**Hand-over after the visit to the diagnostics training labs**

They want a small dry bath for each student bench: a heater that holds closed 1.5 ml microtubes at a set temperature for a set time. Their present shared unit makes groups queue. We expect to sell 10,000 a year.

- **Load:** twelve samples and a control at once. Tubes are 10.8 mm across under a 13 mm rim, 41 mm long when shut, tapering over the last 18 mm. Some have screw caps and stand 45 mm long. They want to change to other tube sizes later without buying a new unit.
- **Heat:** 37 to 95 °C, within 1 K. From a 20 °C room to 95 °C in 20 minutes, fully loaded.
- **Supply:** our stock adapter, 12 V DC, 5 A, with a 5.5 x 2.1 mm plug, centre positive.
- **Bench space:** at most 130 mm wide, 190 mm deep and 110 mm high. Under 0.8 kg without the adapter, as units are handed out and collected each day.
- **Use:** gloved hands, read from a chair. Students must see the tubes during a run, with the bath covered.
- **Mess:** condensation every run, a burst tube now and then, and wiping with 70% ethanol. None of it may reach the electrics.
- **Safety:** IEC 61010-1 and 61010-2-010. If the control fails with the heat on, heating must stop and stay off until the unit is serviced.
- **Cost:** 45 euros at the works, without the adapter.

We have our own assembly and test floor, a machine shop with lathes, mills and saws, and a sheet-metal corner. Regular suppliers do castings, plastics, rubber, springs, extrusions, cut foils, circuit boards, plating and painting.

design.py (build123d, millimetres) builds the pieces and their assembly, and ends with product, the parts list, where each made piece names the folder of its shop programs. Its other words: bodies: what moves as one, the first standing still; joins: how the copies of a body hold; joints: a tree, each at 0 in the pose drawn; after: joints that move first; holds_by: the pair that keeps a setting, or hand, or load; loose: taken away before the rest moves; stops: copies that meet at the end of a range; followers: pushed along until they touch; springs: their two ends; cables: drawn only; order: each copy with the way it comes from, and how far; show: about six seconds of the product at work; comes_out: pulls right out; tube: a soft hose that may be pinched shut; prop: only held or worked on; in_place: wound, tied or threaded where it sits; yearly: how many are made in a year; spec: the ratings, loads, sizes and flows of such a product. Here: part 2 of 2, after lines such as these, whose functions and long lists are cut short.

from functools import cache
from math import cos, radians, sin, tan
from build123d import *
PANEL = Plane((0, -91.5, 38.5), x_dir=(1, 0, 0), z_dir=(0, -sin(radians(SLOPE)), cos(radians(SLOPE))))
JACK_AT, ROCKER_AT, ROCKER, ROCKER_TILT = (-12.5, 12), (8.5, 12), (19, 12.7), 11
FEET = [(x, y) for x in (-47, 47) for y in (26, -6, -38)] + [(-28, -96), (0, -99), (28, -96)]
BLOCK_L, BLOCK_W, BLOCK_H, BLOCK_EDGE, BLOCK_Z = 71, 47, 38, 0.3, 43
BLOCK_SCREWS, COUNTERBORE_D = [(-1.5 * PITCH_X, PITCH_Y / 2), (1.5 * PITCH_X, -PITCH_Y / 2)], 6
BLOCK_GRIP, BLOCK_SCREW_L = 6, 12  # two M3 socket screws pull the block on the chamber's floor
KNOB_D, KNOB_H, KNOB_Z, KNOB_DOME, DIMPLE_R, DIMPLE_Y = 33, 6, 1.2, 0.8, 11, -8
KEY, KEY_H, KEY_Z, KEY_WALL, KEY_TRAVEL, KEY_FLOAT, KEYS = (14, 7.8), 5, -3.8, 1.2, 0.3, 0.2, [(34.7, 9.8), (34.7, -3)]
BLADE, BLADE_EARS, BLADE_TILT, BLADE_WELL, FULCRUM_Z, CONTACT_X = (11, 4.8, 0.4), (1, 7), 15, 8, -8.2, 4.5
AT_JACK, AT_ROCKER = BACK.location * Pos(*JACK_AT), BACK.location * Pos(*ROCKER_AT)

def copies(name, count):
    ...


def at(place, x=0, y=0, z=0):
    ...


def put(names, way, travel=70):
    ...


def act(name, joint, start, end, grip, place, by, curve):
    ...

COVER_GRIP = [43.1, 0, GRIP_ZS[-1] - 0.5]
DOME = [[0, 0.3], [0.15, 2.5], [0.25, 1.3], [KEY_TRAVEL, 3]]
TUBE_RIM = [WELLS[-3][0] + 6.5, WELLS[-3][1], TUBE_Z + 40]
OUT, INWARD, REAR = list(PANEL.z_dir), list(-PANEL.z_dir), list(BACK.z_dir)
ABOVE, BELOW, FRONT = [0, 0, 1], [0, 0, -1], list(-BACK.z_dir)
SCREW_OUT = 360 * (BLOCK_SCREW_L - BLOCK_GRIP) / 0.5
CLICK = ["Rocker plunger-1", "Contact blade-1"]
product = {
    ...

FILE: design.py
    "order": [
        {"group": "plate", "steps": [{"put": ["Clamp plate-1"]}, put("Silicone foam pad-1", ABOVE)]},
        {"group": "bath", "steps": [
            {"put": ["Collar-1"]}, put(copies("Insert", 4), BELOW), put("Insulation jacket-1", BELOW), put("Gasket-1", BELOW), put("Chamber-1", BELOW),
            put(["Sensor-1", "Thermal cut-out-1"], BELOW), put("Heater-1", BELOW), put("@plate", BELOW), put(copies("Chamber screw", 4), BELOW),
            put("Insulation pad-1", BELOW), {"put": ["Sealant-1"], "in_place": "poured"}]},
        {"group": "board", "steps": [
            {"put": ["Control board-1"]}, put(["Display-1", "LED segments-1"], OUT), put(["Encoder-1", "Encoder shaft-1"], OUT),
            *[put([f"Tact switch-{n}", f"Tact plunger-{n}"], OUT) for n in (1, 2)]]},
        {"group": "window", "steps": [{"put": ["Window-1"]}, put("Window tape-1", INWARD)]},
        {"put": ["Housing-1"]}, put(copies("Key", 2), INWARD), put("@board", INWARD), put(copies("Board screw", 4), INWARD),
        put("DC jack-1", REAR), put("Jack nut-1", FRONT, 20), put("@bath", BELOW), put(copies("Collar screw", 4), BELOW),
        put(["Power switch-1", "Rocker-1", "Rocker spring-1", *CLICK], REAR), put("Base-1", BELOW), put(copies("Base screw", 4), BELOW),
        put(copies("Foot", len(FEET)), BELOW), put("@window", OUT), put("Knob-1", OUT),
        put("Block-1", ABOVE), put(copies("Block screw", 2), ABOVE), put("Microtube-1", ABOVE), put("Cover-1", ABOVE),
    ],
    "show": [{"move": {"cover": 70}, "seconds": 0.9}, {"move": {"tube": 35}, "seconds": 0.5}, {"move": {"tube": 0}, "seconds": 0.5},
             {"move": {"cover": 0}, "seconds": 0.9}, {"move": {"rocker": 2 * ROCKER_TILT, "blade": 2 * BLADE_TILT}, "seconds": 0.3}, {"light": True, "seconds": 0.3},
             {"move": {"program key": KEY_TRAVEL}, "seconds": 0.2}, {"move": {"program key": 0}, "seconds": 0.2}, {"move": {"knob": 360}, "seconds": 1.4},
             {"move": {"run key": KEY_TRAVEL}, "seconds": 0.2}, {"move": {"run key": 0}, "seconds": 0.6}],
    "spec": {
        "size": [115, 169, 97], "volts": 12, "watts": 52, "hot": {"Heater-1": 160},  # its foil at full power, with the chamber at 105
        "mates": [["Block-1", "tube 1.5 hole"]], "meets": ["water", "ethanol"], "range_c": [25, 100],
        "acts": [
            {"act": "plug in adapter", "mate": "5.5 x 2.1 barrel plug", "from": 0, "to": 9, "at": at(AT_JACK, 0, 0, 2), "hold": "Housing-1",
             "by": ["the jack's spring contact"], "curve": [[0, 0], [3, 10], [5, 6], [9, 6]], "source": "worked"},
            act("key press, power switch", "rocker", 0, 22, "Rocker-1", at(AT_ROCKER, -5, 0, 4.6), ["Rocker spring-1", CLICK], [[0, 4], [6.5, 3.3], [11, 0.9], [15.5, -1.2], [21.5, -1.7], [22, 4]]),
            act("lift", "cover", 0, 70, "Cover-1", COVER_GRIP, [["Cover-1", "Housing-1"]], [[0, 0.33], [70, 0.33]]),
            act("lower block into chamber, cold", "block", 35, 0, "Block-1", [BLOCK_L / 2, 0, BLOCK_Z + BLOCK_H - 3], [["Block-1", "Collar-1"]], [[35, -2.2], [0, -2.2]]),
            {"act": "tighten each block screw", "mate": "2.5 hexagon key", "from": 0, "to": SCREW_OUT, "at": [*BLOCK_SCREWS[0], BLOCK_Z + BLOCK_GRIP + 3], "hold": "Housing-1",
             "by": ["the M3 thread"], "curve": [[0, 2], [SCREW_OUT - 30, 5], [SCREW_OUT, 400]], "source": "worked"},
            act("tube into hole", "tube", 35, 0, "Microtube-1", TUBE_RIM, [["Microtube-1", "Block-1"]], [[35, -0.01], [0, -0.01]]),
            act("put cover on", "cover", 70, 0, "Cover-1", COVER_GRIP, [["Cover-1", "Housing-1"]], [[70, -0.33], [0, -0.33]]),
            act("key press, program", "program key", 0, KEY_TRAVEL, "Key-1", at(PANEL.location, *KEYS[0], KEY_Z + KEY_H), ["the bought switch's dome"], DOME),
            act("knob detent", "knob", 0, 18, "Knob-1", at(PANEL.location, KNOB_D / 2, 0, KNOB_Z + 3), ["the bought encoder's detent"], [[0, 3], [4.5, 12], [9, 3], [13.5, -6], [18, 3]]),
            act("key press, run or stop", "run key", 0, KEY_TRAVEL, "Key-2", at(PANEL.location, *KEYS[1], KEY_Z + KEY_H), ["the bought switch's dome"], DOME),
            act("lift, after the run", "cover", 0, 70, "Cover-1", COVER_GRIP, [["Cover-1", "Housing-1"]], [[0, 0.33], [70, 0.33]]),
            act("tube from hole", "tube", 0, 35, "Microtube-1", TUBE_RIM, [["Microtube-1", "Block-1"]], [[0, 0.01], [35, 0.01]]),
        ],
    },
}
